**Hand-over after the visit: braking resistor for drives**

The customer runs hoists and centrifuges on drives of 30 to 45 kW, 380 to 480 V. When a load is slowed, the drives trip on high DC bus voltage. They need a wall-hung, ventilated braking resistor in its own enclosure. Volume is 1,500 a year.

Electrical
- 10 ohm within 10%, switched by the drive across a 780 V DC bus.
- 100 kJ per stop, one stop every 40 s without end (2.5 kW mean), in air up to 45 °C, with no fan.
- Insulated for 1,000 V: clearance 8 mm, creepage 14 mm, test 3 kV AC for one minute.
- A volt-free contact that opens on lasting overload, to drop the supply contactor (230 V AC or 24 V DC coil). It must stay closed at full duty.
- No more than 0.1 ohm from any metal panel to the earth terminal.

Place
- Dry indoor plant room, on bare concrete. 600 mm is free above and 250 mm on each side.
- Four M6 wall bolts are already set, 370 mm apart across and 380 mm in height.
- At most 430 mm wide, 200 mm deep and 700 mm high, with a mass under 13 kg, so that one fitter can hang it.
- IP20: no opening may pass a 12.5 mm ball.

Connection and service
- Cables arrive from the left: power and earth cores up to 35 mm² through an M32 gland, contact wires up to 4 mm² through an M16 gland.
- Terminals must be reachable without opening the hot part.
- Any failed resistive part must be replaceable with the unit on the wall.
- Hot-surface and shock warnings must be visible from the front.

**Design reasoning**

**What the drive and the wall ask for**

At 780 V the resistor takes 78 A, or 780²/10 = 61 kW, so a 100 kJ stop lasts about 1.6 s. The mean is 2.5 kW. I size for 2.9 kW in air at 50 °C, which is √(2900/10) = 17 A rms. Three cases govern: the pulse, which the wire must store; the mean, which air must carry off; and live metal at 1,000 V inside an earthed cage.

**Design decisions**

1. **Wire thick enough to store a stop.** I use 2.5 mm nickel-chromium wire. Ten ohms needs 45 m, or 1.85 kg. At 450 J/kgK, 100 kJ warms it by 100,000/(1.85 × 450) = 120 K. With 2 mm wire, 10 ohm weighs only 0.76 kg and each stop would warm it by about 290 K.

2. **Six tubes, because of the bolts.** The wire is wound on ceramic tubes 60 mm in diameter, 39 turns each at 6 mm pitch. Each tube is 280 mm long: 234 mm of coil and 23 mm at each end for a terminal. Four tubes would each be 397 mm long, wider than the 370 mm between the wall bolts. Six in series give 10.0 ohm.

3. **Two staggered columns.** The tubes lie level, 70 mm apart in height and alternately 72 and 108 mm from the wall. This leaves 15 mm between neighbouring windings; a single column at the same pitch leaves 6.5 mm. A single column with the 15 mm gap would also fit the height limit, but needs a cage 44 mm taller. The stagger uses depth that the brief allows.

4. **Terminals below the heat.** The cage is 340 × 480 × 180 mm, and the terminal box, 110 mm wide and 150 mm high, hangs under it. Beside the cage it would make 450 mm, over the width limit. On top it would stand in the hot air. Air enters through the bottom and lower slots and leaves through the top.

5. **An open back, with a shield.** The wall closes the cage. A 1.5 mm back sheet would add 1.9 kg to the other parts' 11.35 kg and bring the mass to 13.3 kg, over the limit. With nothing there, the wall might pass 300 °C, from which concrete weakens for good. A 0.8 mm shield of aluminised steel, 300 × 416 mm, therefore stands between tubes and wall and adds only 0.8 kg. It has air on both faces: 15 mm to the wall and 24 mm to the windings. Its four corner ears are riveted to the wall rails, and the notches between them leave room for the lead clips.

6. **Ceramic clamped by a spring.** Cordierite tubes sit between steatite caps on an M6 ferritic stainless rod. Over a 400 K rise the rod grows about 8 × 10⁻⁶ × 280 × 400 = 0.9 mm more than the tube. It is therefore nutted to the right carrier and slides in the left one, while a spring set to 12 mm keeps the clamp. The spring gives about 60 N at 3.5 mm of travel, so roughly 45 N is left hot. The coil is wound 1 mm under size and grips its groove, which keeps hot turns apart.

7. **Terminals that stay tight hot.** A 12 × 1.2 mm band of 430 stainless circles each tube end, drawn up by a screw and the same spring. The wire's tail is welded along it. A tab on the longer ear takes a link or a lug, flat under an M5 nut. Link slots of 7.5 × 5.5 mm take up the tubes' 1% firing scatter.

8. **A frame that stays, a hood that comes off.** Top, bottom, two wall rails and two carriers are riveted into a frame with flush heads. The hood, front and sides in one piece, slides over it and is held by ten M5 screws. All five links and their nuts then face the fitter.

9. **Slots 10 mm wide.** They are 30 mm long, and alternate columns are shifted by half a pitch. About half the front is open, with webs of 2.5 mm.

10. **A switch that feels overload, not normal duty.** A 120 °C bimetal disc stands behind the left end of the lowest tube, below the hot stream, on a stepped bracket. It takes radiant heat from about 40 mm away.

**Making it at 1,500 a year**

- Hood, panels, rails, carriers, bracket and box: 1.5 mm galvanised steel, turret-punched and folded. One slot tool serves all large vents. Holes keep clear of bends, and one rail and one carrier each fit both sides.
- Box cover: flat, laser-cut.
- Shield: 0.8 mm aluminised steel, punched and folded.
- Tubes: slip-cast with the groove and used as fired. Caps: dry-pressed and fired. Loose spigots and lock nuts absorb the scatter.
- Windings: coiled from one length of wire, tails included.
- Bands (18,000 a year) and links (7,500): stamped from the same strip thickness.
- Springs: to be coiled from 17-7PH stainless (grade 631) and aged, though the model still names 301, which doesn't age-harden; one size for bands and rods.
- Bought: rods, fasteners, blind rivets, clinch nuts, hat rail, rail terminals, thermostat, silicone grommets, lined lead clips, glass-braided leads and printed warning labels.

**Order of assembly**

1. Screw each coil onto its tube, slide on two bands, tighten them and weld the tails. Add caps, rod, washers, spring and nuts.
2. Press in the clinch nuts. Fit earth stud, grommets, box and terminals to the bottom, and the switch to the left carrier.
3. Rivet bottom, right carrier, top and both rails together.
4. Nut the elements to the right carrier, the rear three first. Slip the left carrier over the rods and rivet it.
5. Fit the links, then connect and clip the leads. Rivet in the shield from behind.
6. Slide on the hood and drive its screws. Hook in the box cover, screw it and apply the labels.

**Check against the brief**

| Target | Verdict |
|---|---|
| 10 ohm ±10% | Met at nominal: 10.0 cold, about 10.5 hot; the wire's own scatter must stay within 4% |
| 100 kJ every 40 s | Pulse met: a 120 K rise on the hottest wire's estimated 490 °C makes 610 °C, against nichrome's 1,200 °C |
| 2.5 kW at 45 °C, no fan | To be tested; at 2.9 kW and 50 °C I estimate 400 °C for the windings on average and 490 °C at the hottest wire |
| Clearance 8 mm | Met to earthed metal: 12.7 mm at the closest point in the cage, lowest band to a bracket rivet; the shield is 13.7 mm from the top band. Met between elements: neighbours in series differ by at most 2 × 780/6 = 260 V, not 1,000 V, and a band's screw is 8.8 mm nominal from the next element's band, or just under 8 with the tubes' scatter |
| Creepage 14 mm | Met: over 30 mm across the caps; terminal blocks are rated 1,000 V |
| 3 kV AC | To be tested |
| Overload contact | Missed for a shorted brake transistor. For slower overload, to be tested; I estimate 107 °C at the switch at 2.9 kW and 50 °C, before the shield's effect, against 120 °C. The volt-free contact, rated 250 V and 10 A, suits a 230 V AC coil; its maker must confirm a rating for 24 V DC |
| Earth path 0.1 ohm | To be tested; bare zinc, rivets and a 6 mm² lead |
| Wall bolts | Met: slots 9 × 6.6 mm on 370 × 380 mm |
| Free space | 600 mm above and 250 mm beside are kept as installation conditions |
| Size | Met: 390 wide, about 180 deep, 630 mm high |
| Mass under 13 kg | Met: 12.15 kg |
| IP20 | Met with 10 mm slots, once the wall closes the back and the glands are in |
| Cables | Terminals (35 and 4 mm²) and holes (M32 and M16, on the left) met; bending 35 mm² cores within 45 mm is to be tested |
| Terminals apart from the hot part | Met: two screws free the box cover |
| Replacement on the wall | Met, but the left carrier's four rivets must be drilled out and renewed, and a rear element comes out only after its front neighbours |
| Warnings | Met: printed ISO 7010 signs face the front, W017 (hot surface) on the hood and W012 (electricity) on the box cover |

Weak spots:
- Unshielded, the wall behind may reach an estimated 275 to 350 °C at 2.9 kW and 50 °C, and concrete weakens for good from about 300 °C. It must be bare, and a heat test must show what the shield leaves, at the wall and at the switch. The top reaches about 200 °C and the hood 135 °C.
- The switch has little margin over normal duty. A heat test must set the bracket's step.
- The disc is too slow for a shorted brake transistor. The drive must detect that and drop the supply contactor; one that can't needs an overload relay in the resistor's lead, quick enough for a wire that gains 61,000/(1.85 × 450) = 73 K/s. The buyer must still say what the drives can do, and the relay has to be worked out. It must let a 1.6 s stop pass, yet have the contactor open before the hottest wire, at up to 610 °C just after a stop, climbs to nichrome's limit of 1,200 °C, which takes (1,200 − 610)/73 = 8.1 s.
- In 17-7PH the springs are good to 350 °C and may relax in lasting heat above that; their remaining force must be tested.

The model that follows has no cut-off for the shorted transistor, and that holds up its release. It shows the labels as plain yellow triangles, without their print.

design.py (build123d, millimetres) builds the pieces and their assembly, and ends with product, the parts list, where each made piece names the folder of its shop programs. Its other words: joins: how the copies of a body hold; after: joints that move first; order: each copy with the way it comes from, and how far; stands: false if it is held, hung or bolted down; mounted: what a wall, door or bench holds; along: threaded on before the wire is fixed; yearly: how many are made in a year; spec: the ratings, loads, sizes and flows of such a product; harnesses: wires and cables with their ends, holds and runs, cut to length.

FILE: design.py
"""Wall-hung braking resistor, 10 ohm, 2.9 kW, IP20. The wall is the plane y = 0."""
from math import hypot, sqrt

from build123d import *


# Cage
SHEET = 1.5
WIDTH, HEIGHT, DEPTH = 340, 480, 180
SLOT_L, SLOT_W, SLOT_PITCH = 30, 10, 33
FRONT_PITCH, SIDE_PITCH = 12.5, 13
BORDER, FRONT_HOLE = 20, 5.5
REAR_SCREW_Y, CARRIER_SCREW_Y = -12, -95
HOOD_HOLE = 6.6  # wide for its M5 screws, to take up the scatter of the frame's bends
INSIDE_X = WIDTH / 2 - SHEET
PANEL_X, PANEL_FLANGE, PANEL_LIP = INSIDE_X - SHEET, 28, 10  # side flanges and front lip
HOOD_REAR, PANEL_REAR, PANEL_FRONT = -2 * SHEET, -SHEET, SHEET + 0.5 - DEPTH
OVERALL_W, RAIL_H, RAIL_LEG, RAIL_CORNER = 390, 476, 30, 5
FIX_X, FIX_Z, FIX_SLOT = 370, 380, (9, 6.6)  # for M6 wall bolts
# Rails, panels and carriers are riveted into a frame; the heads lie flush under the hood
RIVET_D, RIVET_HOLE, RIVET_HEAD, RIVET_CONE = 4, 4.1, 7.5, 120
RIVET_INSET, RAIL_RIVET_Y = 11, -22
CLIP_Y, CLIP_Z, FLOOR_CLIP_X = -13, (40, -40, -160), 100  # rivets of the leads' clips
CLIP_BORE, CLIP_D, CLIP_REACH, CLIP_T = 5.4, 10, 12, 1
# Shield between tubes and wall, with air on both faces; its corner ears point to the wall and are riveted to the rails
SHIELD_W, SHIELD_H, SHIELD_T, SHIELD_Y = 300, 416, 0.8, -16
SHIELD_EAR, SHIELD_NOTCH = 12, 360  # the notches between the ears leave room for the leads' clips
SHIELD_RIVETS = [(-10, z) for z in (-194, 194)]

# Terminal box
BOX_W, BOX_H, BOX_BACK, BOX_FRONT = 110, 150, -11, -105
BOX_FLANGE, BOX_UPSTAND = 17, 38
GLAND_HOLES = [(-52, 25, 32.4), (-72, 61, 16.4)]  # y, z, d: EN 62444 glands M32 and M16
COVER_H, COVER_SCREWS = BOX_H - 1, [(-46, 29), (46, 29)]
TONGUES = [(x, BOX_FRONT - SHEET / 2) for x in (-22, 22)]  # pushed up and aside, they hook over the bottom
TONGUE_W, TONGUE_H, TONGUE_TIP, HOOK, HOOK_Z = 14, 9, 3, 4, SHEET + 0.2
TONGUE_SLOT = (TONGUE_W + 1, SHEET + 0.6)
BOX_SCREWS = [(x, y) for x in (-44.5, 44.5) for y in (-25, -95)]
COLLAR_H = 1.5  # drawn and tapped M4
HAT_W, HAT_TROUGH, HAT_H, HAT_T = 35, 27, 7.5, 1  # EN 60715 TH35-7.5
HAT_L, HAT_Z, HAT_SCREW_X = 100, 100, (-42.5, 42.5)
POWER_BLOCK, SWITCH_BLOCK = (16, 60, 55, 28), (6, 48, 40, 20)  # wide, long, high, wire entry
TERMINAL_X = {"T1": -27, "T2": -21, "PA": -10, "PB": 6, "PE": 22}
STOP_W, STOP_X, MOUTH_DEPTH = 8, 34, 4
POWER_Y, SIGNAL_Y = (BOX_BACK - SHEET - HAT_H - block[3] for block in (POWER_BLOCK, SWITCH_BLOCK))
GROMMETS = [(TERMINAL_X["PA"], POWER_Y), (TERMINAL_X["PB"], POWER_Y), ((TERMINAL_X["T1"] + TERMINAL_X["T2"]) / 2, SIGNAL_Y)]
GROMMET_D, GROMMET_HOLE, GROMMET_BORE = 13, 10, 6
EARTH_STUD, EARTH_STUD_L = (31, -93), 20
LABEL_T, HEAT_LABEL, SHOCK_LABEL = 0.2, (50, 1), (27, 2)  # side and corner radius
HEAT_LABEL_DROP, SHOCK_LABEL_Z = 2, 71

# Six elements in series, each 7.5 m of NiCr 80/20 wire and 1.67 ohm
TUBES, TUBE_PITCH, STAGGER = 6, 70, 36
TUBE_D, TUBE_BORE, TUBE_L = 60, 53, 280
WIRE, COIL_R, COIL_PITCH, TURNS, GROOVE, GROOVE_TURNS = 2.5, 30.5, 6, 39, 2.6, 48
COIL_GRIP = 1  # the free coil is so much smaller across than it sits
TAIL_BEND, TAIL_L = 5, 17
STRIP_W, STRIP_T = 12, 1.2  # bands and links
# A sprung screw keeps a band tight, hot or cold; the link or lug is bolted flat on a tab at the end of the longer ear.
BAND_X, EAR_GAP, EAR_HOLE_R, EAR_END_R = 130, 7.5, 38.5, 46
TAB_R, TAB_HOLE, TAB_L, TOP_TAB_LEAN = 48, 27, 34, 30
LINK_SPAN = hypot(TUBE_PITCH, STAGGER) - 2 * TAB_HOLE
LINK_L, LINK_PLAY = 42, 2
CAP_D, CAP_T, CAP_BORE, SPIGOT_D, CAP_SINK = 58, 4, 6.6, 51.5, 6
SPRING_D, SPRING_WIRE, SPRING_COILS, SPRING_FREE, SPRING_L = 9.4, 1.4, 4, 15.5, 12  # about 60 N, on bands and rods
ROD_D, ROD_L, BAND_SCREW_L, LINK_BOLT_L = 6, 325, 30, 10
AMPS = 17
TAIL_OFFSET = sqrt((TUBE_D / 2 + STRIP_T + WIRE / 2) ** 2 - COIL_R**2)  # where a tail lies on its band

# Standard parts, by thread size
CLEAR = {3: 3.4, 4: 4.5, 5: 5.5, 6: 6.6}
PAN_HEAD = {3: (5.6, 2.4), 4: (8, 3.1), 5: (9.5, 3.7)}
FLATS, NUT_H, LOCK_NUT_H, HEX_HEAD_H = {5: 8, 6: 10}, {5: 4.7, 6: 5.2}, {5: 5, 6: 6}, {5: 3.5, 6: 4}
BORE, WASHER_D, WASHER_T, WAVE_T, LUG_T = {5: 5.3, 6: 6.4}, {5: 10, 6: 12}, 1.6, 0.5, 1
CONICAL_D, CONICAL_T = {5: 11, 6: 14}, {5: 1.2, 6: 1.5}  # DIN 6796, pressed flat
TOOTHED_D, TOOTHED_T = 11, 0.7  # DIN 6798 for M6
CLINCH_HOLE = 6.4

# Carriers: the rods are nutted to the right one and slide in the left one
CAP_SEAT_X = TUBE_L / 2 - CAP_SINK
CARRIER_X = CAP_SEAT_X + WASHER_T + SPRING_L + NUT_H[6]
CARRIER_W, CARRIER_STEP_Z, CARRIER_LIP, CARRIER_LIP_L = 60, 208, 14, 400

# Thermal switch: below the hot air stream, its bare cap and bracket take the radiant heat of the two lowest windings
SWITCH_X, SWITCH_Y, SWITCH_Z = -141, -43, -2.5 * TUBE_PITCH
SWITCH_D, SWITCH_CAP, SWITCH_H, SWITCH_SPAN = 16, 4, 8, 24
SWITCH_FLANGE, BLADE_PITCH, BLADE_L, BLADE_T = 1, 11, 17, 0.8
BRACKET_W, BRACKET_HOLE, BRACKET_Y = 40, SWITCH_D + 0.5, (-80, -59, -30)  # y: foot's end, step, free end

MID_Y, MID_Z = -DEPTH / 2, BOX_H + HEIGHT / 2
SCREW_Z = HEIGHT / 2 - BORDER
REAR_SCREWS = [(REAR_SCREW_Y, z) for z in (-SCREW_Z, 0, SCREW_Z)]
CARRIER_SCREWS = [(CARRIER_SCREW_Y, z) for z in (-SCREW_Z, SCREW_Z)]
RIVET_Z, ROD_Y = HEIGHT / 2 - RIVET_INSET, (MID_Y - STAGGER / 2, MID_Y + STAGGER / 2)
RAIL_RIVETS = [(RAIL_RIVET_Y, z) for z in (-RIVET_Z, RIVET_Z)]
CARRIER_RIVETS = [(y, z) for z in (-RIVET_Z, RIVET_Z) for y in ROD_Y]
BRACKET_RIVETS = [(ROD_Y[1], SWITCH_Z + s * SWITCH_SPAN / 2) for s in (-1, 1)]
RAIL_SINKS = RAIL_RIVETS + SHIELD_RIVETS + [(CLIP_Y, z) for z in CLIP_Z]
BRACKET_SINKS = [(y, -z) for y, z in BRACKET_RIVETS]  # the left carrier stands on its head
FLOOR_CLIPS = [(s * FLOOR_CLIP_X, CLIP_Y) for s in (-1, 1)]
LEAD_Z, EARTH_LUG_Z = BOX_H + 18, BOX_H - TOOTHED_T - NUT_H[6]
FRONT_HOLES = [(s * (WIDTH / 2 - BORDER), z) for s in (-1, 1) for z in (-SCREW_Z, SCREW_Z)]
UP, DOWN = (Align.CENTER, Align.CENTER, Align.MIN), (Align.CENTER, Align.CENTER, Align.MAX)


def spaced(count, pitch):
    return [(i - (count - 1) / 2) * pitch for i in range(count)]


# The three middle columns stop short, which leaves a patch for the label.
PATCH_Z = -165
SHORT_SLOT = (0, PATCH_Z + SLOT_W)
FRONT_SLOTS = [(x, z) for i, x in enumerate(spaced(23, FRONT_PITCH)) for z in spaced(12 + i % 2, SLOT_PITCH)
               if abs(x) > FRONT_PITCH or z > PATCH_Z]
SIDE_SLOTS = [(MID_Y + y, z) for i, y in enumerate(spaced(11, SIDE_PITCH))
              for z in spaced(11 if y == -SIDE_PITCH else 13 - i % 2, SLOT_PITCH)]  # short beside the carrier screws
TOP_SLOTS = [(x, MID_Y + y) for i, y in enumerate(spaced(10, SIDE_PITCH)) for x in spaced(8 + i % 2, SLOT_PITCH)]
BOTTOM_SLOTS = [(x, y) for x, y in TOP_SLOTS if abs(x) > BOX_W / 2 or y < BOX_FRONT - SLOT_W]
CARRIER_SLOTS = [(MID_Y, z) for z in spaced(11, SLOT_PITCH)]
TUBE_AXES = [(ROD_Y[i % 2], z) for i, z in enumerate(spaced(TUBES, TUBE_PITCH))]
ROD_HOLES = [(y, s * z) for y, z in TUBE_AXES for s in (-1, 1)]  # both sets: one carrier fits either side


def folded(points, t):
    """Section of a folded sheet about its middle line; the inside radius is one thickness."""
    with BuildSketch() as section:
        with BuildLine():
            FilletPolyline(points, radius=1.5 * t)
        trace(line_width=t)
    return section.sketch


def channel(start, end, base, leg, t):
    """A folded U by its outside sizes; the legs rise from the base, or fall if negative."""
    middle = base + (t if leg > 0 else -t) / 2
    a, b = start + t / 2, end - t / 2
    return folded([(a, base + leg), (a, middle), (b, middle), (b, base + leg)], t)


def rivet_seat():
    """The countersunk hole for a rivet, under a face at z = 0."""
    with BuildPart() as seat:
        Cylinder(RIVET_HEAD / 2, SHEET, align=DOWN)
        CounterSinkHole(RIVET_HOLE / 2, RIVET_HEAD / 2, SHEET, RIVET_CONE, mode=Mode.INTERSECT)
    return seat.part


def make_hood():
    x, front = (WIDTH - SHEET) / 2, SHEET / 2 - DEPTH
    with BuildPart() as hood:
        with BuildSketch():
            add(folded([(-x, HOOD_REAR), (-x, front), (x, front), (x, HOOD_REAR)], SHEET))
        extrude(amount=HEIGHT / 2, both=True)
        with BuildSketch(Plane.XZ.offset(DEPTH)):
            with Locations(FRONT_SLOTS):
                Rectangle(SLOT_W, SLOT_L)
            with Locations(SHORT_SLOT):
                Rectangle(SLOT_W, SLOT_W)
            with Locations(FRONT_HOLES):
                Circle(FRONT_HOLE / 2)
        extrude(amount=-SHEET, mode=Mode.SUBTRACT)
        with BuildSketch(Plane.YZ.offset(-WIDTH / 2)):
            with Locations(SIDE_SLOTS):
                Rectangle(SLOT_W, SLOT_L)
            with Locations(REAR_SCREWS + CARRIER_SCREWS):
                Circle(HOOD_HOLE / 2)
        extrude(amount=WIDTH, mode=Mode.SUBTRACT)
    return hood.part


def end_panel(slots):
    """A shallow slotted tray, outer face on z = 0."""
    with BuildPart() as panel:
        with BuildSketch(Plane.XZ.offset(2 * SHEET - PANEL_REAR)):
            add(channel(-PANEL_X, PANEL_X, 0, PANEL_FLANGE, SHEET))
        extrude(amount=PANEL_REAR - PANEL_FRONT - 4 * SHEET)
        with BuildSketch(Plane.YZ):
            add(channel(PANEL_FRONT, PANEL_REAR, 0, PANEL_LIP, SHEET))
        extrude(amount=PANEL_X - 2 * SHEET, both=True)
        with BuildSketch():
            with Locations(slots):
                Rectangle(SLOT_L, SLOT_W)
        extrude(amount=SHEET, mode=Mode.SUBTRACT)
        with BuildSketch(Plane.YZ):
            with Locations((REAR_SCREW_Y, BORDER), (CARRIER_SCREW_Y, BORDER)):
                Circle(CLINCH_HOLE / 2)
            with Locations([(y, RIVET_INSET) for y in (RAIL_RIVET_Y, *ROD_Y)]):
                Circle(RIVET_HOLE / 2)
        extrude(amount=PANEL_X, both=True, mode=Mode.SUBTRACT)
    return panel.part


def make_top_panel():
    return end_panel(TOP_SLOTS)


def make_bottom_panel():
    seat = rivet_seat()
    with BuildPart() as panel:
        add(end_panel(BOTTOM_SLOTS))
        with BuildSketch():
            for places, d in ((BOX_SCREWS, CLEAR[4]), (GROMMETS, GROMMET_HOLE), ([EARTH_STUD], CLEAR[6])):
                with Locations(places):
                    Circle(d / 2)
            with Locations(TONGUES):
                Rectangle(*TONGUE_SLOT)
        extrude(amount=SHEET, mode=Mode.SUBTRACT)
        with Locations([Plane(at, z_dir=(0, 0, -1)) for at in FLOOR_CLIPS]):
            add(seat, mode=Mode.SUBTRACT)
    return panel.part


def make_wall_rail():
    x, seat = INSIDE_X - SHEET / 2, rivet_seat()
    with BuildPart() as rail:
        with BuildSketch():
            add(folded([(OVERALL_W / 2, -SHEET / 2), (x, -SHEET / 2), (x, -RAIL_LEG)], SHEET))
        extrude(amount=RAIL_H / 2, both=True)
        fillet(rail.edges().filter_by(Axis.Y).group_by(Axis.X)[-1], RAIL_CORNER)
        with BuildSketch(Plane.XZ):
            with Locations([(FIX_X / 2, z) for z in spaced(2, FIX_Z)]):
                SlotOverall(*FIX_SLOT)
        extrude(amount=SHEET, mode=Mode.SUBTRACT)
        with BuildSketch(Plane.YZ.offset(PANEL_X)):
            with Locations(REAR_SCREWS):
                Circle(CLINCH_HOLE / 2)
        extrude(amount=SHEET, mode=Mode.SUBTRACT)
        with Locations(Plane.YZ.offset(INSIDE_X)), Locations(RAIL_SINKS):
            add(seat, mode=Mode.SUBTRACT)
    return rail.part


def make_shield():
    with BuildPart() as shield:
        with BuildSketch():
            add(channel(-PANEL_X, PANEL_X, SHIELD_Y, SHIELD_EAR, SHIELD_T))
        extrude(amount=SHIELD_H / 2, both=True)
        with Locations((-PANEL_X, SHIELD_Y), (PANEL_X, SHIELD_Y)):
            Box(2 * PANEL_X - SHIELD_W, RAIL_LEG, SHIELD_NOTCH, mode=Mode.SUBTRACT)
        with BuildSketch(Plane.YZ):
            with Locations(SHIELD_RIVETS):
                Circle(RIVET_HOLE / 2)
        extrude(amount=PANEL_X, both=True, mode=Mode.SUBTRACT)
    return shield.part


def make_carrier():
    web, foot, seat = CARRIER_X + SHEET / 2, INSIDE_X - SHEET / 2, rivet_seat()
    half = [(web, CARRIER_STEP_Z), (foot, CARRIER_STEP_Z), (foot, RAIL_H / 2)]
    with BuildPart() as carrier:
        with BuildSketch(Plane.XZ.offset(-MID_Y)):
            add(folded([(x, -z) for x, z in reversed(half)] + half, SHEET))
        extrude(amount=CARRIER_W / 2 - 2 * SHEET, both=True)
        with BuildSketch(Plane.YX):
            add(channel(MID_Y - CARRIER_W / 2, MID_Y + CARRIER_W / 2, CARRIER_X, CARRIER_LIP, SHEET))
        extrude(amount=CARRIER_LIP_L / 2, both=True)
        with BuildSketch(Plane.YZ):
            with Locations(CARRIER_SLOTS):
                Rectangle(SLOT_W, SLOT_L)
            with Locations(ROD_HOLES + CARRIER_SCREWS):
                Circle(CLEAR[6] / 2)
        extrude(amount=INSIDE_X, mode=Mode.SUBTRACT)
        for face, places in ((INSIDE_X, CARRIER_RIVETS), (CARRIER_X + SHEET, BRACKET_SINKS)):
            with Locations(Plane.YZ.offset(face)), Locations(places):
                add(seat, mode=Mode.SUBTRACT)
    return carrier.part


def make_switch_bracket():
    foot, plate = SHEET / 2 - CARRIER_X, SWITCH_X + SHEET / 2
    start, step, end = BRACKET_Y
    with BuildPart() as bracket:
        with BuildSketch():
            add(folded([(foot, start), (foot, step), (plate, step), (plate, end)], SHEET))
        extrude(amount=BRACKET_W / 2, both=True)
        with BuildSketch(Plane.YZ):
            with Locations((SWITCH_Y, 0)):
                Circle(BRACKET_HOLE / 2)
            for y, d in ((ROD_Y[1], RIVET_HOLE), (SWITCH_Y, 3)):
                with Locations([(y, z) for z in spaced(2, SWITCH_SPAN)]):
                    Circle(d / 2)
        extrude(amount=-CARRIER_X, mode=Mode.SUBTRACT)
    return bracket.part


def make_terminal_box():
    x, bend = (BOX_W - SHEET) / 2, 2 * SHEET
    back, front, roof = BOX_BACK - SHEET / 2, BOX_FRONT + SHEET / 2, BOX_H - SHEET / 2
    collars = [(Plane.XZ.offset(-BOX_FRONT), COVER_SCREWS), (Plane.XY.offset(BOX_H), BOX_SCREWS),
               (Plane.XZ.offset(SHEET - BOX_BACK), [(at, HAT_Z) for at in HAT_SCREW_X])]
    with BuildPart() as box:
        with BuildSketch(Plane.XY.offset(bend)):  # back and sides
            add(channel(-BOX_W / 2, BOX_W / 2, BOX_BACK, BOX_FRONT - BOX_BACK, SHEET))
        extrude(amount=BOX_H - 2 * bend)
        with BuildSketch(Plane.YZ):  # floor, turned up for the cover screws
            add(folded([(back, BOX_UPSTAND), (back, SHEET / 2), (front, SHEET / 2), (front, BOX_UPSTAND)], SHEET))
        extrude(amount=BOX_W / 2 - bend, both=True)
        with BuildSketch(Plane.XZ.offset(2 * bend - BOX_BACK)):  # top flanges
            for s in (-1, 1):
                add(folded([(s * x, BOX_H / 2), (s * x, roof), (s * (BOX_W / 2 - BOX_FLANGE), roof)], SHEET))
        extrude(amount=BOX_BACK - BOX_FRONT - 2 * bend)
        with BuildSketch(Plane.YZ):
            for y, z, d in GLAND_HOLES:
                with Locations((y, z)):
                    Circle(d / 2)
        extrude(amount=-BOX_W, mode=Mode.SUBTRACT)
        for face, places in collars:
            for d, mode in ((4 + SHEET, Mode.ADD), (4, Mode.SUBTRACT)):
                with BuildSketch(face):
                    with Locations(places):
                        Circle(d / 2)
                extrude(amount=-SHEET - COLLAR_H, mode=mode)
    return box.part


def tongue():
    """Corners of a hooked tongue, about the middle of its slot."""
    back, neck, nose, shoulder = HOOK - TONGUE_W / 2, TONGUE_W / 2, TONGUE_W / 2 + HOOK, TONGUE_H - TONGUE_TIP
    return [(back, -TONGUE_H), (neck, -TONGUE_H), (neck, HOOK_Z), (nose, HOOK_Z), (nose, shoulder),
            (nose - TONGUE_TIP, TONGUE_H), (back + TONGUE_TIP, TONGUE_H), (back, shoulder)]


def make_box_cover():
    with BuildPart() as cover:
        with BuildSketch(Plane.XZ):
            Rectangle(BOX_W, COVER_H, align=(Align.CENTER, Align.MIN))
            with Locations([(x, BOX_H) for x, _ in TONGUES]):
                Polygon(tongue(), align=None)
            with Locations(COVER_SCREWS):
                Circle(CLEAR[4] / 2, mode=Mode.SUBTRACT)
        extrude(amount=SHEET)
    return cover.part


def coil_turn(d):
    """One turn of the wire or of its groove; both have the same root."""
    r = COIL_R + (d - WIRE) / 2
    with BuildPart() as turn:
        with BuildLine() as path:
            Helix(COIL_PITCH, COIL_PITCH, r)
        with BuildSketch(Plane.XZ):
            with Locations((r, 0)):
                Circle(d / 2)
        sweep(path=path.line, is_frenet=True)
    return turn.part


def make_tube():
    """The groove runs out at both ends, so that the winding screws on."""
    groove = coil_turn(GROOVE)
    with BuildPart() as tube:
        Cylinder(TUBE_D / 2, TUBE_L)
        Hole(TUBE_BORE / 2)
        with Locations([Location((0, 0, z - COIL_PITCH / 2), 180) for z in spaced(GROOVE_TURNS, COIL_PITCH)]):
            add(groove, mode=Mode.SUBTRACT)
    return tube.part


def make_winding():
    turn, end = coil_turn(WIRE), TURNS * COIL_PITCH / 2
    with BuildPart() as winding:
        with Locations([(0, 0, z - COIL_PITCH / 2) for z in spaced(TURNS, COIL_PITCH)]):
            add(turn)
        for s in (-1, 1):  # each tail leaves the groove on a tangent and turns along the tube
            with BuildLine(Plane.YZ.offset(COIL_R)):
                FilletPolyline((0, s * end), (s * TAIL_OFFSET, s * end), (s * TAIL_OFFSET, s * (end + TAIL_L)), radius=TAIL_BEND)
            with BuildSketch(Plane.XZ):
                with Locations((COIL_R, s * end)):
                    Circle(WIRE / 2)
            sweep()
    return winding.part


def make_band():
    ear, tab = (EAR_GAP + STRIP_T) / 2, TAB_R - STRIP_T / 2
    with BuildPart() as band:
        for grow, mode in ((STRIP_T, Mode.ADD), (0, Mode.SUBTRACT)):
            with BuildSketch() as keyhole:
                Circle(TUBE_D / 2 + grow)
                Rectangle(EAR_END_R, EAR_GAP + 2 * grow, align=(Align.MIN, Align.CENTER))
                fillet(keyhole.vertices().group_by(Axis.X)[-2], 2 * STRIP_T - grow)
            extrude(amount=STRIP_W / 2, both=True, mode=mode)
        with BuildSketch():
            with Locations((EAR_HOLE_R, 0)):
                Rectangle(TAB_R, TAB_L, align=Align.MIN)
        extrude(amount=STRIP_W / 2, both=True, mode=Mode.SUBTRACT)
        with BuildSketch():
            add(folded([(EAR_HOLE_R, ear), (tab, ear), (tab, TAB_L)], STRIP_T))
        extrude(amount=STRIP_W / 2, both=True)
        with Locations(Plane.XZ * Pos(EAR_HOLE_R, 0), Plane.YZ.offset(TAB_R) * Pos(TAB_HOLE, 0)):
            Hole(CLEAR[5] / 2, EAR_GAP)
    return band.part


def make_link():
    with BuildPart() as link:
        with BuildSketch():
            Rectangle(LINK_L, STRIP_W)
            with GridLocations(LINK_SPAN, 0, 2, 1):
                SlotCenterToCenter(LINK_PLAY, CLEAR[5], mode=Mode.SUBTRACT)
        extrude(amount=STRIP_T)
    return link.part


def make_spring():
    with BuildPart() as spring:
        Cylinder(SPRING_D / 2, SPRING_L, align=UP)
        Hole(SPRING_D / 2 - SPRING_WIRE)
    return spring.part


def make_cap():
    """A flanged cup; spring and lock nut lie in its hollow."""
    hollow, floor = SPIGOT_D / 2 - CAP_T, -CAP_SINK - CAP_T
    with BuildPart() as cap:
        with BuildSketch(Plane.XZ) as section:
            Polygon((CAP_BORE / 2, floor), (SPIGOT_D / 2, floor), (SPIGOT_D / 2, 0), (CAP_D / 2, 0), (CAP_D / 2, CAP_T),
                    (hollow, CAP_T), (hollow, -CAP_SINK), (CAP_BORE / 2, -CAP_SINK), align=None)
            fillet(section.vertices(), 0.5)
        revolve(axis=Axis.Z)
    return cap.part


# Bought parts
def label(side, corner):
    with BuildPart() as film:
        with BuildSketch() as triangle:
            RegularPolygon(side / sqrt(3), 3, rotation=90)
            fillet(triangle.vertices(), corner)
        extrude(amount=LABEL_T)
    return film.part


def make_heat_label():
    return label(*HEAT_LABEL)


def make_shock_label():
    return label(*SHOCK_LABEL)


def make_hat_rail():
    wall, lip = (HAT_TROUGH - HAT_T) / 2, HAT_H - HAT_T / 2
    half = [(wall, HAT_T / 2), (wall, lip), (HAT_W / 2, lip)]
    with BuildPart() as rail:
        with BuildSketch(Plane.YZ):
            add(folded([(-y, z) for y, z in reversed(half)] + half, HAT_T))
        extrude(amount=HAT_L / 2, both=True)
        with BuildSketch():
            with GridLocations(25, 0, 4, 1):
                SlotOverall(15, 5.3)
        extrude(amount=HAT_T, mode=Mode.SUBTRACT)
    return rail.part


def rail_block(wide, long, high):
    """A body with a foot for the EN 60715 rail; z = 0 lies on the rail's lips."""
    with BuildPart() as block:
        with BuildSketch(Plane.YZ) as section:
            with Locations((0, -4)):
                Rectangle(long, high + 4, align=(Align.CENTER, Align.MIN))
            chamfer(section.vertices().group_by(Axis.Y)[-1], high / 6)
            Rectangle(HAT_W + 0.2, HAT_T + 0.1, align=(Align.CENTER, Align.MAX), mode=Mode.SUBTRACT)
            Rectangle(HAT_W - 3, 4, align=(Align.CENTER, Align.MAX), mode=Mode.SUBTRACT)
        extrude(amount=wide / 2, both=True)
    return block.part


def make_terminal(wide, long, high, entry):
    with BuildPart() as terminal:
        add(rail_block(wide, long, high))
        with Locations([(0, y, entry) for y in spaced(2, long)]):  # wire mouths
            Box(0.7 * wide, 2 * MOUTH_DEPTH, 0.8 * wide, mode=Mode.SUBTRACT)
        with Locations([(0, y, high) for y in spaced(2, 0.4 * long)]):  # screw wells
            Hole(0.3 * wide, 8)
    return terminal.part


def make_end_stop():
    with BuildPart() as stop:
        add(rail_block(STOP_W, 46, 28))
        with Locations((0, 0, 28)):
            Hole(2.5, 6)
    return stop.part


def make_thermal_switch():
    with BuildPart() as switch:
        with BuildSketch():
            SlotCenterToCenter(SWITCH_SPAN, 7)
            Circle(9.5)
            with GridLocations(SWITCH_SPAN, 0, 2, 1):
                Circle(CLEAR[3] / 2, mode=Mode.SUBTRACT)
        extrude(amount=-SWITCH_FLANGE)
        Cylinder(SWITCH_D / 2, SWITCH_CAP, align=UP)
        Cylinder(SWITCH_D / 2, SWITCH_H, align=DOWN)
        with Locations([(-BLADE_L / 2, y, -SWITCH_H) for y in spaced(2, BLADE_PITCH)]):
            Box(BLADE_L, 4.8, BLADE_T, align=DOWN)  # DIN 46244 blades
    return switch.part


def make_grommet():
    with BuildPart() as grommet:
        Cylinder(GROMMET_D / 2, SHEET + 5)
        fillet(grommet.edges().filter_by(GeomType.CIRCLE), 1.5)
        Cylinder(GROMMET_D / 2, SHEET, mode=Mode.SUBTRACT)
        Cylinder(GROMMET_HOLE / 2, SHEET)
        Hole(GROMMET_BORE / 2)
    return grommet.part


def make_lead_clip():
    """Its foot lies on z = 0, the rivet at the origin; the lead runs along y."""
    with BuildPart() as clip:
        with BuildSketch():
            Circle(4.5)
            Rectangle(CLIP_REACH, 9, align=(Align.MIN, Align.CENTER))
            Circle(4.3 / 2, mode=Mode.SUBTRACT)
        extrude(amount=CLIP_T)
        with Locations(Plane.XZ * Pos(CLIP_REACH, CLIP_D / 2)):
            Cylinder(CLIP_D / 2, 12)
            Hole(CLIP_BORE / 2)
    return clip.part


def make_rivet(grip):
    """As set: the head flush at z = 0, the shank swollen to its hole, the bulb behind the grip."""
    head = rivet_seat()
    with BuildPart() as rivet:
        with Locations((0, 0, -grip)):
            Cylinder(3, 2, align=DOWN)
        fillet(rivet.edges().sort_by(Axis.Z)[0], 0.9)
        Cylinder(RIVET_HOLE / 2, grip + 3.5, align=DOWN)
        add(head)
        Hole(1.1)
    return rivet.part


def make_pan_screw(d, length):
    across, high = PAN_HEAD[d]
    with BuildPart() as screw:
        Cylinder(across / 2, high, align=UP)
        fillet(screw.edges().sort_by(Axis.Z)[-1], 0.6 * high)
        Cylinder(d / 2, length, align=DOWN)
        with BuildSketch(Plane.XY.offset(high)):
            Rectangle(d, d / 5)
            Rectangle(d / 5, d)
        extrude(amount=-high / 2, mode=Mode.SUBTRACT)
    return screw.part


def make_bolt(d, length):
    with BuildPart() as bolt:
        with BuildSketch():
            RegularPolygon(FLATS[d] / 2, 6, major_radius=False)
        extrude(amount=HEX_HEAD_H[d])
        Cylinder(d / 2, length, align=DOWN)
    return bolt.part


def make_nut(d, heights=NUT_H):
    with BuildPart() as nut:
        with BuildSketch():
            RegularPolygon(FLATS[d] / 2, 6, major_radius=False)
            Circle(d / 2, mode=Mode.SUBTRACT)
        extrude(amount=heights[d])
    return nut.part


def make_washer(d, outside, thick):
    with BuildPart() as washer:
        Cylinder(outside / 2, thick, align=UP)
        Hole(BORE[d] / 2)
    return washer.part


def make_clinch_nut():
    with BuildPart() as nut:
        Cylinder(8.7 / 2, 2, align=UP)
        Cylinder(CLINCH_HOLE / 2, 0.9, align=DOWN)
        Hole(2.5)
    return nut.part


def make_rod():
    with BuildPart() as rod:
        Cylinder(ROD_D / 2, ROD_L, align=DOWN)
    return rod.part


# Places
def element(i):
    """Middle of an element, z along its rod; the wire's tails (x) keep clear of the bands' ears."""
    y, z = TUBE_AXES[i]
    return Plane((0, y, MID_Z + z), x_dir=(0, 1, 0) if i else (0, 0, -1), z_dir=(1, 0, 0))


def band_plane(i, side):
    """Ears along x, tab along y. A linked tab faces the front and points at its partner; a lead's tab hangs at the back."""
    if (i, side) in LEAD_ENDS:
        tab, axis = Vector(0, 0, -1).rotate(Axis.X, -TOP_TAB_LEAN if i else 0), Vector(-1, 0, 0)
    else:
        rise = -side * (-1) ** i
        tab, axis = element(i + rise).origin - element(i).origin, Vector(-rise, 0, 0)
    return Plane(element(i).origin + (side * BAND_X, 0, 0), x_dir=tab.cross(axis), z_dir=axis)


def ear_plane(i, side):
    """The outer face of the long ear, z along the band's screw."""
    return Plane(band_plane(i, side) * Location((EAR_HOLE_R, EAR_GAP / 2 + STRIP_T, 0), (-90, 0, 0)))


def tab_plane(i, side):
    """The outer face of the tab at its hole, x toward its end."""
    band = band_plane(i, side)
    return Plane(band.from_local_coords((TAB_R, TAB_HOLE)), x_dir=band.y_dir, z_dir=band.x_dir)


def clip_planes(side):
    """A side's clips from the top down: three on the right rail, and one on the floor."""
    seats = [((PANEL_X, CLIP_Y, MID_Z + z), (-1, 0, 0)) for z in CLIP_Z if side > 0]
    seats += [((side * FLOOR_CLIP_X, CLIP_Y, BOX_H + SHEET), (0, 0, 1))]
    return [Plane(at, x_dir=(0, -1, 0), z_dir=way) for at, way in seats]


def outward(side, x, y, z):
    return Plane((side * x, y, MID_Z + z), x_dir=(0, 0, 1), z_dir=(side, 0, 0))


def facing(x, y, z):
    return Location((x, y, z), (90, 0, 0))


SIDES = (-1, 1)
ENDS = [(i, side) for i in range(TUBES) for side in SIDES]
LINKED = [(i, -(-1) ** i) for i in range(TUBES - 1)]
LEAD_ENDS = [(0, 1), (TUBES - 1, 1)]
CLIPS = [seat for side in SIDES for seat in clip_planes(side)]
CLINCHES = [(s, PANEL_X - SHEET, y, z) for z in (-SCREW_Z, SCREW_Z) for s in SIDES for y in (REAR_SCREW_Y, CARRIER_SCREW_Y)]
CLINCHES += [(s, PANEL_X, REAR_SCREW_Y, 0) for s in SIDES]

if __name__ == "__main__":
    wall_rail, carrier, tube, winding = make_wall_rail(), make_carrier(), make_tube(), make_winding()
    band, link, cap, rod, spring = make_band(), make_link(), make_cap(), make_rod(), make_spring()
    nut5, nut6, lock5, lock6 = make_nut(5), make_nut(6), make_nut(5, LOCK_NUT_H), make_nut(6, LOCK_NUT_H)
    washer, clinch_nut, bolt = make_washer(6, WASHER_D[6], WASHER_T), make_clinch_nut(), make_bolt(5, LINK_BOLT_L)
    wave5, wave6 = (make_washer(d, WASHER_D[d], WAVE_T) for d in (5, 6))
    conical5, conical6 = (make_washer(d, CONICAL_D[d], CONICAL_T[d]) for d in (5, 6))
    screw3, screw4, screw5, band_screw = (make_pan_screw(*size) for size in ((3, 6), (4, 6), (5, 10), (5, BAND_SCREW_L)))
    rivet, clip_rivet, shield_rivet = (make_rivet(SHEET + t) for t in (SHEET, CLIP_T, SHIELD_T))
    power_terminal, switch_terminal = make_terminal(*POWER_BLOCK), make_terminal(*SWITCH_BLOCK)
    end_stop, grommet, clip = make_end_stop(), make_grommet(), make_lead_clip()
    both_sides = [Location((0, 0, MID_Z), (0, turn, 0)) for turn in (180, 0)]
    rod_ends = [outward(side, 0, *TUBE_AXES[i]) for i, side in ENDS]
    free_ends, fixed_ends = rod_ends[::2], rod_ends[1::2]
    hood_seats = [outward(s, WIDTH / 2, *at) for s in SIDES for at in REAR_SCREWS + CARRIER_SCREWS]
    ears = [ear_plane(*end) for end in ENDS]
    joints = [tab_plane(*end).offset(LUG_T if end in LEAD_ENDS else STRIP_T) for end in ENDS]
    switch_seat = outward(1, SWITCH_X, SWITCH_Y, SWITCH_Z)
    on_rail, flip = facing(0, BOX_BACK - SHEET - HAT_H, HAT_Z), Rot(180, 0, 0)

    assembly = Compound(children=[
        Location((0, 0, MID_Z)) * make_hood(),  # Hood-1
        Location((0, 0, BOX_H + HEIGHT), (0, 180, 0)) * make_top_panel(),  # Top panel-1
        Location((0, 0, BOX_H)) * make_bottom_panel(),  # Bottom panel-1
        *[place * wall_rail for place in both_sides],  # Wall rail
        *[place * carrier for place in both_sides],  # Carrier
        *[outward(s, INSIDE_X, *at) * rivet for s in SIDES for at in CARRIER_RIVETS + RAIL_RIVETS],  # Frame rivet
        *[outward(*at) * flip * clinch_nut for at in CLINCHES],  # Clinch nut
        *[seat * wave5 for seat in hood_seats],  # Hood washer
        *[seat.offset(WAVE_T) * screw5 for seat in hood_seats],  # Hood screw
        *[element(i) * tube for i in range(TUBES)],  # Tube
        *[element(i) * winding for i in range(TUBES)],  # Winding
        *[band_plane(*end) * band for end in ENDS],  # Terminal band
        *[ear * spring for ear in ears],  # Band spring
        *[ear.offset(SPRING_L) * band_screw for ear in ears],  # Band bolt
        *[ear.offset(-EAR_GAP - 2 * STRIP_T) * flip * lock5 for ear in ears],  # Band nut
        *[tab_plane(*end) * Pos(LINK_SPAN / 2, 0) * link for end in LINKED],  # Link
        *[tab_plane(*end).offset(-STRIP_T) * flip * bolt for end in ENDS],  # Link bolt
        *[joint * conical5 for joint in joints],  # Link washer
        *[joint.offset(CONICAL_T[5]) * nut5 for joint in joints],  # Link nut
        *[element(i).offset(ROD_L / 2) * rod for i in range(TUBES)],  # Tie rod
        *[end.offset(TUBE_L / 2) * cap for end in rod_ends],  # Centring cap
        *[end.offset(CAP_SEAT_X) * washer for end in rod_ends],  # Cap washer
        *[end.offset(CAP_SEAT_X + WASHER_T) * lock6 for end in free_ends],  # Lock nut
        *[end.offset(CAP_SEAT_X + WASHER_T) * spring for end in fixed_ends],  # Rod spring
        *[end.offset(CARRIER_X - NUT_H[6]) * nut6 for end in fixed_ends],  # Inner nut
        *[end.offset(CARRIER_X + SHEET) * wave6 for end in fixed_ends],  # Outer washer
        *[end.offset(CARRIER_X + SHEET + WAVE_T) * nut6 for end in fixed_ends],  # Outer nut
        *[seat * clip for seat in CLIPS],  # Lead clip
        *[seat.offset(-SHEET) * flip * clip_rivet for seat in CLIPS],  # Clip rivet
        Location((0, 0, MID_Z)) * make_shield(),  # Shield-1
        *[outward(s, INSIDE_X, *at) * shield_rivet for s in SIDES for at in SHIELD_RIVETS],  # Shield rivet
        make_terminal_box(),  # Terminal box-1
        *[Location((x, y, BOX_H + SHEET)) * screw4 for x, y in BOX_SCREWS],  # Box screw
        Location((0, BOX_FRONT, 0)) * make_box_cover(),  # Box cover-1
        *[facing(x, BOX_FRONT - SHEET, z) * screw4 for x, z in COVER_SCREWS],  # Cover screw
        on_rail * Pos(0, 0, -HAT_H) * make_hat_rail(),  # Hat rail-1
        *[on_rail * Pos(x, 0, HAT_T - HAT_H) * screw4 for x in HAT_SCREW_X],  # Rail screw
        *[on_rail * Pos(TERMINAL_X[net], 0) * power_terminal for net in ("PA", "PB")],  # Power terminal
        on_rail * Pos(TERMINAL_X["PE"], 0) * power_terminal,  # Earth terminal-1
        *[on_rail * Pos(TERMINAL_X[net], 0) * switch_terminal for net in ("T1", "T2")],  # Signal terminal
        *[on_rail * Pos(s * STOP_X, 0) * end_stop for s in SIDES],  # End stop
        *[Location((x, y, BOX_H + SHEET / 2)) * grommet for x, y in GROMMETS],  # Grommet
        Location((0, 0, MID_Z + SWITCH_Z)) * make_switch_bracket(),  # Switch bracket-1
        *[outward(-1, CARRIER_X + SHEET, *at) * rivet for at in BRACKET_RIVETS],  # Bracket rivet
        switch_seat * make_thermal_switch(),  # Thermal switch-1
        *[switch_seat * Pos(x, 0, -SWITCH_FLANGE) * flip * screw3 for x in spaced(2, SWITCH_SPAN)],  # Switch screw
        Location((*EARTH_STUD, BOX_H + SHEET)) * make_bolt(6, EARTH_STUD_L),  # Earth stud-1
        Location((*EARTH_STUD, BOX_H)) * flip * make_washer(6, TOOTHED_D, TOOTHED_T),  # Toothed washer-1
        Location((*EARTH_STUD, EARTH_LUG_Z)) * nut6,  # Stud nut-1
        Location((*EARTH_STUD, EARTH_LUG_Z - LUG_T)) * flip * conical6,  # Earth washer-1
        Location((*EARTH_STUD, EARTH_LUG_Z - LUG_T - CONICAL_T[6])) * flip * nut6,  # Earth nut-1
        facing(0, -DEPTH, BOX_H + BORDER - HEAT_LABEL_DROP) * make_heat_label(),  # Heat label-1
        facing(0, BOX_FRONT - SHEET, SHOCK_LABEL_Z) * make_shock_label(),  # Shock label-1
    ])

LEFT, RIGHT, FRONT, BEHIND, ABOVE, BELOW = [-1, 0, 0], [1, 0, 0], [0, -1, 0], [0, 1, 0], [0, 0, 1], [0, 0, -1]


def put(name, numbers, way, travel=30):
    return {"put": [f"{name}-{n}" for n in numbers], "from": list(way), "travel": travel}


def element_steps(i):
    ends = [(2 * i + 1, -1), (2 * i + 2, 1)]
    return {"group": f"element {i + 1}", "steps": [
        {"put": [f"Tube-{i + 1}"]},
        # Turned by its trailing end, the coil opens and runs along the groove; let go, it grips.
        {**put("Winding", [i + 1], RIGHT, TUBE_L), "lead": COIL_PITCH, "at": list(element(i).origin)},
        *[put("Terminal band", [n], [s, 0, 0]) for n, s in ends],
        *[put(name, [n], ear_plane(i, s).z_dir, 50) for name in ("Band spring", "Band bolt") for n, s in ends],
        *[put("Band nut", [n], -ear_plane(i, s).z_dir) for n, s in ends],
        *[put("Centring cap", [n], [s, 0, 0]) for n, s in ends],
        put("Tie rod", [i + 1], RIGHT, ROD_L),
        *[put("Cap washer", [n], [s, 0, 0]) for n, s in ends],
        put("Rod spring", [i + 1], RIGHT), put("Inner nut", [i + 1], RIGHT), put("Lock nut", [i + 1], LEFT)]}


def mount_steps(n):
    return [{"put": [f"@element {n}"], "path": [[-12, 0, 0], [0, -DEPTH, 0]]},
            put("Outer washer", [n], RIGHT), put("Outer nut", [n], RIGHT)]


def joint_steps(i, side):
    n, way = ENDS.index((i, side)) + 1, tab_plane(i, side).z_dir
    return [{"put": [f"Link bolt-{n}"], "path": [list(way * -(LINK_BOLT_L + 0.5)), [-side * 15, 0, 0], list(way * 60)]},
            put("Link washer", [n], way, 15), put("Link nut", [n], way, 15)]


def mouth(net, on):
    """The upper wire mouth of a terminal."""
    y, block = (SIGNAL_Y, SWITCH_BLOCK) if net in ("T1", "T2") else (POWER_Y, POWER_BLOCK)
    return {"on": on, "by": "ferrule", "at": [TERMINAL_X[net], y, HAT_Z + block[1] / 2 - MOUTH_DEPTH], "out": ABOVE}


def lug(i):
    """The ring lug on the right band of an element."""
    seat = tab_plane(i, 1)
    return {"on": f"Link bolt-{2 * i + 2}", "by": "ring M5", "at": list(seat.origin), "out": list(seat.x_dir), "row": list(seat.z_dir)}


def blade(side):
    at = [SWITCH_X - SWITCH_H - BLADE_T / 2, SWITCH_Y + side * BLADE_PITCH / 2, MID_Z + SWITCH_Z - SWITCH_D / 2 - 1]
    return {"on": "Thermal switch-1", "by": "spade 4.8", "at": at, "out": BELOW}


def clip_holds(side):
    return {f"c{k + 1}": {"by": f"Lead clip-{CLIPS.index(seat) + 1}", "at": list(seat.from_local_coords((CLIP_REACH, 0, CLIP_D / 2))),
                          "along": [-side, 0, 0] if seat.z_dir.Z else BELOW} for k, seat in enumerate(clip_planes(side))}


def made(folder, material, finish):
    return {"folder": folder, "material": material, "finish": finish}


def stainless(name, grade=304):
    return {"bought": name, "material": f"stainless steel {grade}", "finish": "stainless steel"}


def lock_nut(d, pitch):
    thread = {"male": False, "d": d, "pitch": pitch, "from": [0, 0, 0], "to": [0, 0, LOCK_NUT_H[d]]}
    return {**stainless(f"all-metal lock nut ISO 7042 M{d}"), "threads": [thread]}


DOWN_THE_RAIL, SLEEVED = ["c1", 80, "c2", 120, "c3", 110, "c4"], {"cover": "white sleeve"}
BLIND_RIVET = {"bought": f"countersunk blind rivet DIN 7337 B {RIVET_D} x 8", "material": "steel", "finish": "zinc steel", "set": True}
HOT_SPRING = made("spring", "stainless spring steel 301", "stainless steel")
GALVANISED = ("galvanised steel DX51D", "zinc steel")
product = {
    "name": "Enclosed braking resistor, 10 ohm, 2.9 kW, IP20",
    "yearly": 1500,
    "pieces": {
        "Hood": made("hood", *GALVANISED),
        "Top panel": made("top_panel", *GALVANISED),
        "Bottom panel": made("bottom_panel", *GALVANISED),
        "Wall rail": made("wall_rail", *GALVANISED),
        "Carrier": made("carrier", *GALVANISED),
        "Shield": made("shield", "aluminised steel DX51D", "stainless steel"),
        "Switch bracket": made("switch_bracket", *GALVANISED),
        "Terminal box": made("terminal_box", *GALVANISED),
        "Box cover": made("box_cover", *GALVANISED),
        "Tube": made("tube", "ceramic C410", "white ceramic"),  # slip-cast with its groove, not extruded and grooved
        "Centring cap": made("cap", "ceramic steatite", "white ceramic"),
        "Winding": made("winding", "nichrome", "stainless steel"),
        "Terminal band": made("band", "stainless steel 430", "stainless steel"),  # ferritic: it grows least against the ceramic
        "Link": made("link", "stainless steel 430", "stainless steel"),
        "Band spring": HOT_SPRING,
        "Rod spring": HOT_SPRING,
        "Heat label": {"bought": "printed warning label ISO 7010 W017, hot surface, side 50, for 150 C",
                       "material": "polyester film", "finish": "#f2dc2a plastic"},
        "Shock label": {"bought": "printed warning label ISO 7010 W012, electricity, side 27",
                        "material": "polyester film", "finish": "#f2dc2a plastic"},
        "Frame rivet": BLIND_RIVET,
        "Bracket rivet": BLIND_RIVET,
        "Clip rivet": BLIND_RIVET,
        "Shield rivet": BLIND_RIVET,
        "Clinch nut": {"bought": "CLINCH M5"},
        "Hood screw": {"bought": "ISO7045 M5x10"},
        "Hood washer": stainless("DIN137 M5"),
        "Box screw": {"bought": "ISO7045 M4x6"},
        "Cover screw": {"bought": "ISO7045 M4x6"},
        "Rail screw": {"bought": "ISO7045 M4x6"},
        "Switch screw": {"bought": "ISO7045 M3x6"},
        "Band bolt": stainless(f"ISO7045 M5x{BAND_SCREW_L}"),
        "Band nut": lock_nut(5, 0.8),
        "Link bolt": stainless(f"ISO4017 M5x{LINK_BOLT_L}"),
        "Link washer": stainless("conical washer DIN 6796 M5"),
        "Link nut": stainless("ISO4032 M5"),
        "Tie rod": stainless(f"ROD M6x{ROD_L}", 430),
        "Cap washer": stainless("ISO7089 M6"),
        "Lock nut": lock_nut(6, 1),  # set until the spring has its length, whatever the tube's
        "Inner nut": stainless("ISO4032 M6"),
        "Outer washer": stainless("DIN137 M6"),
        "Outer nut": stainless("ISO4032 M6"),
        "Earth stud": {"bought": f"ISO4017 M6x{EARTH_STUD_L}"},
        "Toothed washer": {"bought": "toothed washer DIN 6798 A M6", "material": "spring steel", "finish": "zinc steel"},
        "Stud nut": {"bought": "ISO4032 M6"},
        "Earth washer": stainless("conical washer DIN 6796 M6"),
        "Earth nut": {"bought": "ISO4032 M6"},
        "Lead clip": {**stainless("cable P-clip DIN 3016, 5 x 9, with silicone lining"), "grams": 3},
        "Hat rail": {"bought": f"DIN rail TH35-7.5 slotted, {HAT_L} long", "material": "steel", "finish": "zinc steel", "grams": 32},
        "Power terminal": {"bought": "rail terminal block 35 mm2 1000 V 125 A", "material": "PA6 V0", "finish": "grey plastic", "grams": 58},
        "Earth terminal": {"bought": "rail earth terminal block 35 mm2 with screw clamp foot", "material": "PA6 V0", "finish": "green plastic", "grams": 95},
        "Signal terminal": {"bought": "rail terminal block 4 mm2 1000 V 32 A", "material": "PA6 V0", "finish": "grey plastic", "grams": 9},
        "End stop": {"bought": "rail end clamp, screwed, 8 wide", "material": "PA6 V0", "finish": "grey plastic", "grams": 12},
        "Grommet": {"bought": "silicone grommet, bore 6, hole 10", "material": "silicone", "finish": "black rubber", "grams": 1},
        "Thermal switch": {"bought": "bimetal disc thermostat, ceramic body, cut-out at 120 C, normally closed, 250 V 10 A",
                           "material": "ceramic steatite", "finish": "white ceramic", "grams": 8},
    },
    "joins": [
        *[[f"Clinch nut-{n + 1}", sheet, "press"]
          for n, sheet in enumerate(4 * ["Bottom panel-1"] + 4 * ["Top panel-1"] + ["Wall rail-1", "Wall rail-2"])],
        *[[f"Terminal band-{n + 1}", f"Tube-{i + 1}", "clamp"] for n, (i, _) in enumerate(ENDS)],
        *[[f"Winding-{i + 1}", f"Terminal band-{n + 1}", "weld"] for n, (i, _) in enumerate(ENDS)],  # TIG, along the tail
        *[[name, "Hat rail-1", "clamp"] for name in ("End stop-1", "End stop-2", "Earth terminal-1")],
        *[[f"Grommet-{n}", "Bottom panel-1", "snap"] for n in (1, 2, 3)],  # folded in; the groove takes the sheet
        ["Heat label-1", "Hood-1", "glue"],
        ["Shock label-1", "Box cover-1", "glue"],
    ],
    "order": [
        *[element_steps(i) for i in range(TUBES)],
        {"group": "terminals", "steps": [
            {"put": ["Hat rail-1"]},
            *[put(name, [n], RIGHT, HAT_L) for name, n in (("End stop", 1), ("Signal terminal", 1), ("Signal terminal", 2),
              ("Power terminal", 1), ("Power terminal", 2), ("Earth terminal", 1), ("End stop", 2))]]},
        {"group": "bottom", "steps": [
            {"put": ["Bottom panel-1"]}, put("Clinch nut", [1, 2], RIGHT), put("Clinch nut", [3, 4], LEFT),
            put("Earth stud", [1], ABOVE), put("Toothed washer", [1], BELOW), put("Stud nut", [1], BELOW),
            put("Earth washer", [1], BELOW), put("Earth nut", [1], BELOW), put("Grommet", [1, 2, 3], ABOVE),
            put("Terminal box", [1], BELOW), put("Box screw", [1, 2, 3, 4], ABOVE),
            {"put": ["@terminals"], "from": FRONT, "travel": DEPTH}, put("Rail screw", [1, 2], FRONT, DEPTH)]},
        {"group": "top", "steps": [{"put": ["Top panel-1"]}, put("Clinch nut", [5, 6], RIGHT), put("Clinch nut", [7, 8], LEFT)]},
        {"group": "left rail", "steps": [{"put": ["Wall rail-1"]}, put("Clinch nut", [9], RIGHT)]},
        {"group": "right rail", "steps": [{"put": ["Wall rail-2"]}, put("Clinch nut", [10], LEFT)]},
        {"group": "left carrier", "steps": [
            {"put": ["Carrier-1"]}, put("Switch bracket", [1], RIGHT), put("Bracket rivet", [1, 2], LEFT),
            put("Thermal switch", [1], LEFT), put("Switch screw", [1, 2], LEFT)]},
        {"put": ["@bottom"]},
        put("Carrier", [2], RIGHT), put("Frame rivet", [7, 8], RIGHT),
        {"put": ["@top"], "from": ABOVE, "travel": 40}, put("Frame rivet", [9, 10], RIGHT),
        {"put": ["@right rail"], "from": RIGHT, "travel": 30}, put("Frame rivet", [11, 12], RIGHT),
        {"put": ["@left rail"], "from": LEFT, "travel": 30}, put("Frame rivet", [5, 6], LEFT),
        *[step for n in (2, 4, 6, 1, 3, 5) for step in mount_steps(n)],
        {"put": ["@left carrier"], "from": LEFT, "travel": 30}, put("Frame rivet", [1, 2, 3, 4], LEFT),
        *[step for i, s in LINKED for step in (put("Link", [i + 1], tab_plane(i, s).z_dir, 15), *joint_steps(i, s), *joint_steps(i + 1, s))],
        *[step for end in LEAD_ENDS for step in joint_steps(*end)],
        *[put(name, [n], seat.z_dir * s, 15) for n, seat in enumerate(CLIPS, 1) for name, s in (("Lead clip", 1), ("Clip rivet", -1))],
        put("Shield", [1], BEHIND), put("Shield rivet", [1, 2], LEFT), put("Shield rivet", [3, 4], RIGHT),
        put("Hood", [1], FRONT, DEPTH + 10),
        *[put(name, numbers, way) for numbers, way in ((range(1, 6), LEFT), (range(6, 11), RIGHT)) for name in ("Hood washer", "Hood screw")],
        {"put": ["Box cover-1"], "path": [[-HOOK, 0, 0], [0, 0, -TONGUE_H - 2], [0, -DEPTH / 2, 0]]},
        put("Cover screw", [1, 2], FRONT), put("Heat label", [1], FRONT), put("Shock label", [1], FRONT),
    ],
    "harnesses": [
        # In the cage: nickel-plated copper in mica and glass braid, 1000 V, 450 C, in glass sleeving, with nickel lugs
        {"name": "Lead PA", "after": "Link nut-11", "ends": {"band": lug(TUBES - 1), "pa": mouth("PA", "Power terminal-1")},
         "holds": clip_holds(1),
         "runs": [{"via": ["band", 97, *DOWN_THE_RAIL], **SLEEVED},
                  {"via": ["c4", 145, [BOX_W / 2, CLIP_Y - CLIP_REACH, LEAD_Z], [*GROMMETS[0], LEAD_Z], "pa"], **SLEEVED, "dressed": True}],
         "wires": [["PA", "pa.1", "band.1", "6 mm2 white glass braid", AMPS]]},
        {"name": "Lead PB", "after": "Link nut-11", "ends": {"band": lug(0), "pb": mouth("PB", "Power terminal-2")},
         "runs": [{"via": ["band", 163, [*GROMMETS[1], LEAD_Z], "pb"], **SLEEVED}],
         "wires": [["PB", "band.1", "pb.1", "6 mm2 white glass braid", AMPS]]},
        {"name": "Switch leads", "after": "Link nut-11",
         "ends": {"s1": blade(-1), "s2": blade(1), "t1": mouth("T1", "Signal terminal-1"), "t2": mouth("T2", "Signal terminal-2")},
         "holds": {**clip_holds(-1), "fork": {"at": [*GROMMETS[2], BOX_H - 6], "along": BELOW}},
         "runs": [["s1", 80, "c1"], ["s2", 75, "c1"],
                  {"via": ["c1", 98, [*GROMMETS[2], LEAD_Z], "fork"], **SLEEVED},
                  ["fork", 20, "t1"], ["fork", 20, "t2"]],
         "wires": [[f"T{n}", f"t{n}.1", f"s{n}.1", "1 mm2 black glass braid", 1] for n in (1, 2)]},
        {"name": "Earth lead", "after": "Stud nut-1",
         "ends": {"stud": {"on": "Earth stud-1", "by": "ring M6", "at": [*EARTH_STUD, EARTH_LUG_Z], "out": [-0.2, 1, 0], "row": BELOW},
                  "pe": {**mouth("PE", "Earth terminal-1"), "after": "@terminals"}},
         "runs": [["stud", 44, "pe"]], "wires": [["PE", "pe.1", "stud.1", "6 mm2 green-yellow PTFE"]]},
    ],
    "stands": False,
    "mounted": ["Wall rail-1", "Wall rail-2"],  # on a bare, non-combustible wall that bears the heat which the shield lets through
    "spec": {
        "size": [OVERALL_W, DEPTH, BOX_H + HEIGHT], "grams": 12150, "ohms": 10, "volts": 780, "amps": AMPS,
        "watts": 2900, "watts_lost": 2900, "cooling": "AN",
        "ip": 20,  # only when the wall shuts the open back and the installer's glands are in
        "hot": {f"Winding-{i + 1}": 400 for i in range(TUBES)},  # at rated power in air of 50 C
        "mates": [["Hat rail-1", "DIN rail"], ["Power terminal-1", "DIN foot"], ["Earth stud-1", "stud M6"],
                  *[["Terminal box-1", f"gland hole M{int(d)}", [-BOX_W / 2, y, z], LEFT] for y, z, d in GLAND_HOLES]],
    },
}
